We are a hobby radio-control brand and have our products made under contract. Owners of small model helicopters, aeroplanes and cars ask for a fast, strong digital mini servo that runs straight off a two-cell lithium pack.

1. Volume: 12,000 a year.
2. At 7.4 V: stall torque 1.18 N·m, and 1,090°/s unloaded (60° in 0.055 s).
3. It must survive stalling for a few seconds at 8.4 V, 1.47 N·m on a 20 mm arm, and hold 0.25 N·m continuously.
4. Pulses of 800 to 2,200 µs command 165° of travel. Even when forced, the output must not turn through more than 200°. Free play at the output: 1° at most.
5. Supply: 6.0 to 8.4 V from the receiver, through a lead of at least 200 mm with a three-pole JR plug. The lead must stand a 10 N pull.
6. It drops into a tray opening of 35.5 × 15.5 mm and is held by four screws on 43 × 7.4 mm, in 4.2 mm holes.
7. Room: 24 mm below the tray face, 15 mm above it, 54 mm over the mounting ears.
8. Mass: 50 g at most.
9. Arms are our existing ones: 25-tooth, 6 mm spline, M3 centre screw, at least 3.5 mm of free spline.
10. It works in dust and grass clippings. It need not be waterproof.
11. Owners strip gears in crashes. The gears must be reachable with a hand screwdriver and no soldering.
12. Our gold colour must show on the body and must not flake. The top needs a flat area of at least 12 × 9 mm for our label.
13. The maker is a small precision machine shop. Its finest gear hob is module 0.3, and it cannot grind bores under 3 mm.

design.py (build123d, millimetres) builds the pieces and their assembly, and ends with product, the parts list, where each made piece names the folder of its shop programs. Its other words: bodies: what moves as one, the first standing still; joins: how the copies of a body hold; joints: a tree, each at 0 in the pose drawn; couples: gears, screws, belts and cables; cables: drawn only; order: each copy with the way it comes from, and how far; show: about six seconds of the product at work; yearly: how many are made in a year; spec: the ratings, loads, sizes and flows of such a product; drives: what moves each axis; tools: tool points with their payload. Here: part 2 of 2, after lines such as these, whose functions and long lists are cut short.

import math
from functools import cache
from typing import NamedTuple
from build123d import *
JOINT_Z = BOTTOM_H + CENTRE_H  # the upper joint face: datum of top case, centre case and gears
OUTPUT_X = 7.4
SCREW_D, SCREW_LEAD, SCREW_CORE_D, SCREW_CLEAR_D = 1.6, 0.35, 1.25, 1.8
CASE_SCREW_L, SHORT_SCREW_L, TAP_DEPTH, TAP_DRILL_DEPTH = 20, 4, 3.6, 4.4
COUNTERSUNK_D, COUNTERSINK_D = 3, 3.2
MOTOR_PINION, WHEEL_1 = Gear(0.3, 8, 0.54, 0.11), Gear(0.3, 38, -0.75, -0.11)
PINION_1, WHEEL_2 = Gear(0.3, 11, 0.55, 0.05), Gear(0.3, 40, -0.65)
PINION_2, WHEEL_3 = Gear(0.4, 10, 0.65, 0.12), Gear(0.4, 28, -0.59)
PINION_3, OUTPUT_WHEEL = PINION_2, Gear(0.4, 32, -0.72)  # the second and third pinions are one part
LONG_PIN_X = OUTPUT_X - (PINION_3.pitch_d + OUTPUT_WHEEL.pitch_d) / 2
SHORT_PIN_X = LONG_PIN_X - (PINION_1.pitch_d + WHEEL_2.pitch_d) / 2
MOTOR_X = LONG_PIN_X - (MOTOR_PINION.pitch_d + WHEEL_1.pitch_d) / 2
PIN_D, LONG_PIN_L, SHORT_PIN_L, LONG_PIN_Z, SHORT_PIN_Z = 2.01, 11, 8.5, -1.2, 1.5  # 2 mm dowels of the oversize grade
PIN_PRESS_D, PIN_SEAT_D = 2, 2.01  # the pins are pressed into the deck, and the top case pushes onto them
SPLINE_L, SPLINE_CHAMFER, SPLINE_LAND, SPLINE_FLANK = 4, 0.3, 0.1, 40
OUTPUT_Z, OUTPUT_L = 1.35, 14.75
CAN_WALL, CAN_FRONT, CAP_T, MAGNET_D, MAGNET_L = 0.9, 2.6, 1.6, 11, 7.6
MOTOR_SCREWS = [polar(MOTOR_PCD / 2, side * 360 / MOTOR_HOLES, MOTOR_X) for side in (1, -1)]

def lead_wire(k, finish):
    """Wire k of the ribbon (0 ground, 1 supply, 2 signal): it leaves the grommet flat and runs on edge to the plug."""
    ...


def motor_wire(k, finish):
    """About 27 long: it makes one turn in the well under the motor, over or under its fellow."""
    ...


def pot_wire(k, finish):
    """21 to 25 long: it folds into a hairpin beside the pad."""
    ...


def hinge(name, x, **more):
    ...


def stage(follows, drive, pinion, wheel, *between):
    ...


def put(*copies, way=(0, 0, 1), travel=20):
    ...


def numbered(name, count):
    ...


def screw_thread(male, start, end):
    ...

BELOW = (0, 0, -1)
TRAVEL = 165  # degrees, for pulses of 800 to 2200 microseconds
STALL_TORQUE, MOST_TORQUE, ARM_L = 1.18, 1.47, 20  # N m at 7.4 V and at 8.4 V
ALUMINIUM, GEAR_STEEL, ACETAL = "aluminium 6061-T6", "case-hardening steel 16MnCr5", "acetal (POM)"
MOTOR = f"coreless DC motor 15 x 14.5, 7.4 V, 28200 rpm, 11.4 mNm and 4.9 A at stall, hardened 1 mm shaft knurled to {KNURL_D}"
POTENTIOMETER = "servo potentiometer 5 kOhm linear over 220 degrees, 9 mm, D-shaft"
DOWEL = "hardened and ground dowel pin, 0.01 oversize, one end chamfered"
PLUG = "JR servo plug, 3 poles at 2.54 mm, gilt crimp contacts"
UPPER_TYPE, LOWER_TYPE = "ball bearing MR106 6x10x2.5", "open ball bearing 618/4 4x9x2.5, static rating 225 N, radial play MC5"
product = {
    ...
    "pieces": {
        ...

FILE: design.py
        "Third pinion": {"folder": "second_pinion", "material": GEAR_STEEL, "finish": "steel"},
        "Output gear": {"folder": "output_gear", "material": GEAR_STEEL, "finish": "#4f4744 blackened steel"},
        "Drive insert": {"folder": "drive_insert", "material": ACETAL, "finish": "white plastic"},
        "Board": {"folder": "board", "material": "FR4", "finish": "green plastic"},
        "Grommet": {"folder": "grommet", "material": "rubber NBR", "finish": "black rubber"},
        "Board pad": {"folder": "board_pad", "material": "foam", "finish": "dark grey foam"},
        "Insulator": {"folder": "insulator", "material": "PET", "finish": "white plastic"},
        "Label": {"folder": "label", "material": "PET", "finish": "#eaa83a plastic"},
        "Motor can": {"bought": MOTOR, "material": "steel", "finish": "steel", "grams": 11,
                      "threads": [screw_thread(False, (x - MOTOR_X, y, 0), (x - MOTOR_X, y, -CAN_FRONT)) for x, y in MOTOR_SCREWS]},
        "Motor cap": {"bought": MOTOR, "material": "PBT-GF30", "finish": "black plastic", "grams": 0.5},
        "Motor rotor": {"bought": MOTOR, "material": "copper", "finish": "copper", "grams": 1.5},
        "Potentiometer": {"bought": POTENTIOMETER, "material": "PBT-GF30", "finish": "dark blue plastic", "grams": 0.9},
        "Potentiometer shaft": {"bought": POTENTIOMETER, "material": "brass", "finish": "brass", "grams": 0.4},
        "Upper inner ring": {"bought": UPPER_TYPE, "material": "steel", "finish": "steel", "grams": 0.2},
        "Upper outer ring": {"bought": UPPER_TYPE, "material": "steel", "finish": "steel", "grams": 0.4},
        "Lower inner ring": {"bought": LOWER_TYPE, "material": "steel", "finish": "steel", "grams": 0.17},
        "Lower outer ring": {"bought": LOWER_TYPE, "material": "steel", "finish": "steel", "grams": 0.45},
        "Long pin": {"bought": f"{DOWEL}, {PIN_PRESS_D}x{LONG_PIN_L}", "material": "hardened steel", "finish": "steel"},
        "Short pin": {"bought": f"{DOWEL}, {PIN_PRESS_D}x{SHORT_PIN_L}", "material": "hardened steel", "finish": "steel"},
        "Case screw": {"bought": f"servo case screw M{SCREW_D}x{CASE_SCREW_L}, low pan head, cross recess", "material": "steel", "finish": "zinc steel",
                       "threads": [screw_thread(True, (0, 0, 0), (0, 0, -CASE_SCREW_L))]},
        "Potentiometer screw": {"bought": f"ISO7045 M{SCREW_D}x{SHORT_SCREW_L}"},
        "Motor screw": {"bought": f"countersunk cross-recess screw ISO 7046 M{SCREW_D}x{SHORT_SCREW_L}", "material": "steel", "finish": "zinc steel",
                        "threads": [screw_thread(True, (0, 0, (SCREW_D - COUNTERSUNK_D) / 2), (0, 0, -SHORT_SCREW_L))]},
        "Plug housing": {"bought": PLUG, "material": "PA6", "finish": "black plastic", "grams": 0.2},
        "Plug contact": {"bought": PLUG, "material": "brass", "finish": "gold", "grams": 0.07},
    },
    "bodies": {
        "case": ["Centre case-1"],
        "output": ["Output gear-1", "Drive insert-1", "Upper inner ring-1", "Lower outer ring-1", "Potentiometer shaft-1"],
        "third gear": ["Third pinion-1", "Third wheel-1"],
        "second gear": ["Second pinion-1", "Second wheel-1"],
        "first gear": ["First pinion-1", "First wheel-1"],
        "rotor": ["Motor rotor-1", "Motor pinion-1"],
    },
    # The board and the grommet are shut in by the case; the films and the pad are self-adhesive.
    "joins": [
        ["Motor pinion-1", "Motor rotor-1", "press"],
        ["First pinion-1", "First wheel-1", "press"],
        ["Second pinion-1", "Second wheel-1", "press"],
        ["Third pinion-1", "Third wheel-1", "press"],
        ["Long pin-1", "Centre case-1", "press"],
        ["Short pin-1", "Centre case-1", "press"],
        ["Drive insert-1", "Output gear-1", "press"],
        ["Potentiometer shaft-1", "Drive insert-1", "press"],
        ["Upper outer ring-1", "Top case-1", "press"],
        ["Lower outer ring-1", "Output gear-1", "press"],
        ["Label-1", "Top case-1", "glue"],
        ["Insulator-1", "Bottom case-1", "glue"],
        ["Board pad-1", "Potentiometer-1", "glue"],
    ],
    "joints": [
        hinge("output", OUTPUT_X, range=[-TRAVEL / 2, TRAVEL / 2]),
        hinge("third gear", LONG_PIN_X),
        hinge("second gear", SHORT_PIN_X),
        hinge("first gear", LONG_PIN_X),
        hinge("rotor", MOTOR_X),
    ],
    "couples": [
        stage("third gear", "output", PINION_3, OUTPUT_WHEEL, "Third pinion-1", "Output gear-1"),
        stage("second gear", "third gear", PINION_2, WHEEL_3, "Second pinion-1", "Third wheel-1"),
        stage("first gear", "second gear", PINION_1, WHEEL_2, "First pinion-1", "Second wheel-1"),
        stage("rotor", "first gear", MOTOR_PINION, WHEEL_1, "Motor pinion-1", "First wheel-1"),
    ],
    # 11.4 mN m x 154.8 x 67% gives the stall torque; 28200 rpm / 154.8 is 60 degrees in 0.055 s.
    "drives": [{"joint": "output", "by": ["Motor can-1", "Motor rotor-1"], "rated": 0.25, "peak": STALL_TORQUE, "speed": 1090, "brake": False}],
    "tools": [{"on": "Output gear-1", "at": [OUTPUT_X, 0, JOINT_Z + OUTPUT_Z + OUTPUT_L], "payload_kg": 6}],
    # Supply: 6.0 to 8.4 V from the receiver by the red and brown wires to J1; 5 mA idle, 0.18 A running, 4.9 A at stall on 7.4 V.
    # 5 V: from regulator U2, 5 mA, for controller U1 and the potentiometer. U1's control program is not part of the design
    # Signal: the orange wire, from J1 through R1 to Q7, which takes pulses of 2 V and more and hands them to U1 inverted, at 5 V.
    # Motor: from the H-bridge Q1 to Q4 (12 A; Q5 and Q6 drive its high sides) by J2 and two 26 AWG wires.
    # Potentiometer: by J3 and three 30 AWG wires, its wiper to U1's 12-bit converter.
    # The five inside wires are long enough for the board to be soldered beside the open case, and to stay in the bottom case as it comes off.
    # There is no brake, fan or stop button: the servo stops when its supply is cut.
    "cables": [
        lead_wire(0, "#5b3d30 plastic"), lead_wire(1, "#c5202c plastic"), lead_wire(2, "#f09a50 plastic"),
        motor_wire(0, "red plastic"), motor_wire(1, "black plastic"),
        pot_wire(0, "red plastic"), pot_wire(1, "white plastic"), pot_wire(2, "black plastic"),
    ],
    "order": [
        {"group": "first gear", "steps": [{"put": ["First wheel-1"]}, put("First pinion-1")]},
        {"group": "second gear", "steps": [{"put": ["Second wheel-1"]}, put("Second pinion-1")]},
        {"group": "third gear", "steps": [{"put": ["Third pinion-1"]}, put("Third wheel-1")]},
        {"group": "motor", "steps": [{"put": ["Motor can-1", "Motor cap-1", "Motor rotor-1"]}, put("Motor pinion-1")]},
        {"group": "output", "steps": [{"put": ["Output gear-1"]}, put("Drive insert-1", way=BELOW),
                                      put("Lower inner ring-1", "Lower outer ring-1", way=BELOW)]},
        # The third wheel is laid into the output gear's waist, and the two gears go down together.
        {"group": "last stage", "steps": [{"put": ["@output"]}, put("@third gear", way=(-1, 0, 0))]},
        {"group": "top", "steps": [{"put": ["Top case-1"]}, put("Upper inner ring-1", "Upper outer ring-1", way=BELOW)]},
        # The board, its wires soldered, is laid on its ledge, and the grommet pushed into its notch, before the case is shut.
        {"group": "bottom", "steps": [{"put": ["Bottom case-1"]}, put("Insulator-1"), put("Board-1"), put("Grommet-1")]},
        {"put": ["Centre case-1"]},
        put("Long pin-1", "Short pin-1"),  # pressed in to a stop on the press
        put("@motor", way=BELOW),
        put(*numbered("Motor screw", 2)),
        put("Potentiometer-1", "Potentiometer shaft-1", way=BELOW),  # its flat toward the lead
        put(*numbered("Potentiometer screw", 2), way=BELOW),
        put("@first gear"),
        put("@second gear"),
        put("@last stage"),
        put("@top"),
        put("Board pad-1", way=BELOW),
        put("@bottom", way=BELOW),
        put(*numbered("Case screw", 4), way=BELOW, travel=25),
        put("Label-1"),
        put("Plug housing-1", *numbered("Plug contact", 3)),
    ],
    "show": [
        {"move": {"output": TRAVEL / 2}, "seconds": 1.3},
        {"move": {"output": -TRAVEL / 2}, "seconds": 2.2},
        {"move": {"output": 50}, "seconds": 1.5},
        {"move": {"output": 0}, "seconds": 1},
    ],
    "spec": {
        "grams": 40,
        "volts": 7.4,
        "mates": [["Output gear-1", "M3"]],
        "loads": [{"joint": "output", "newton_metres": MOST_TORQUE},
                  {"on": "Output gear-1", "newtons": 1000 * MOST_TORQUE / ARM_L, "way": [0, 1, 0], "at": [OUTPUT_X, 0, JOINT_Z + OUTPUT_Z + OUTPUT_L - SPLINE_L / 2]}],
    },
}
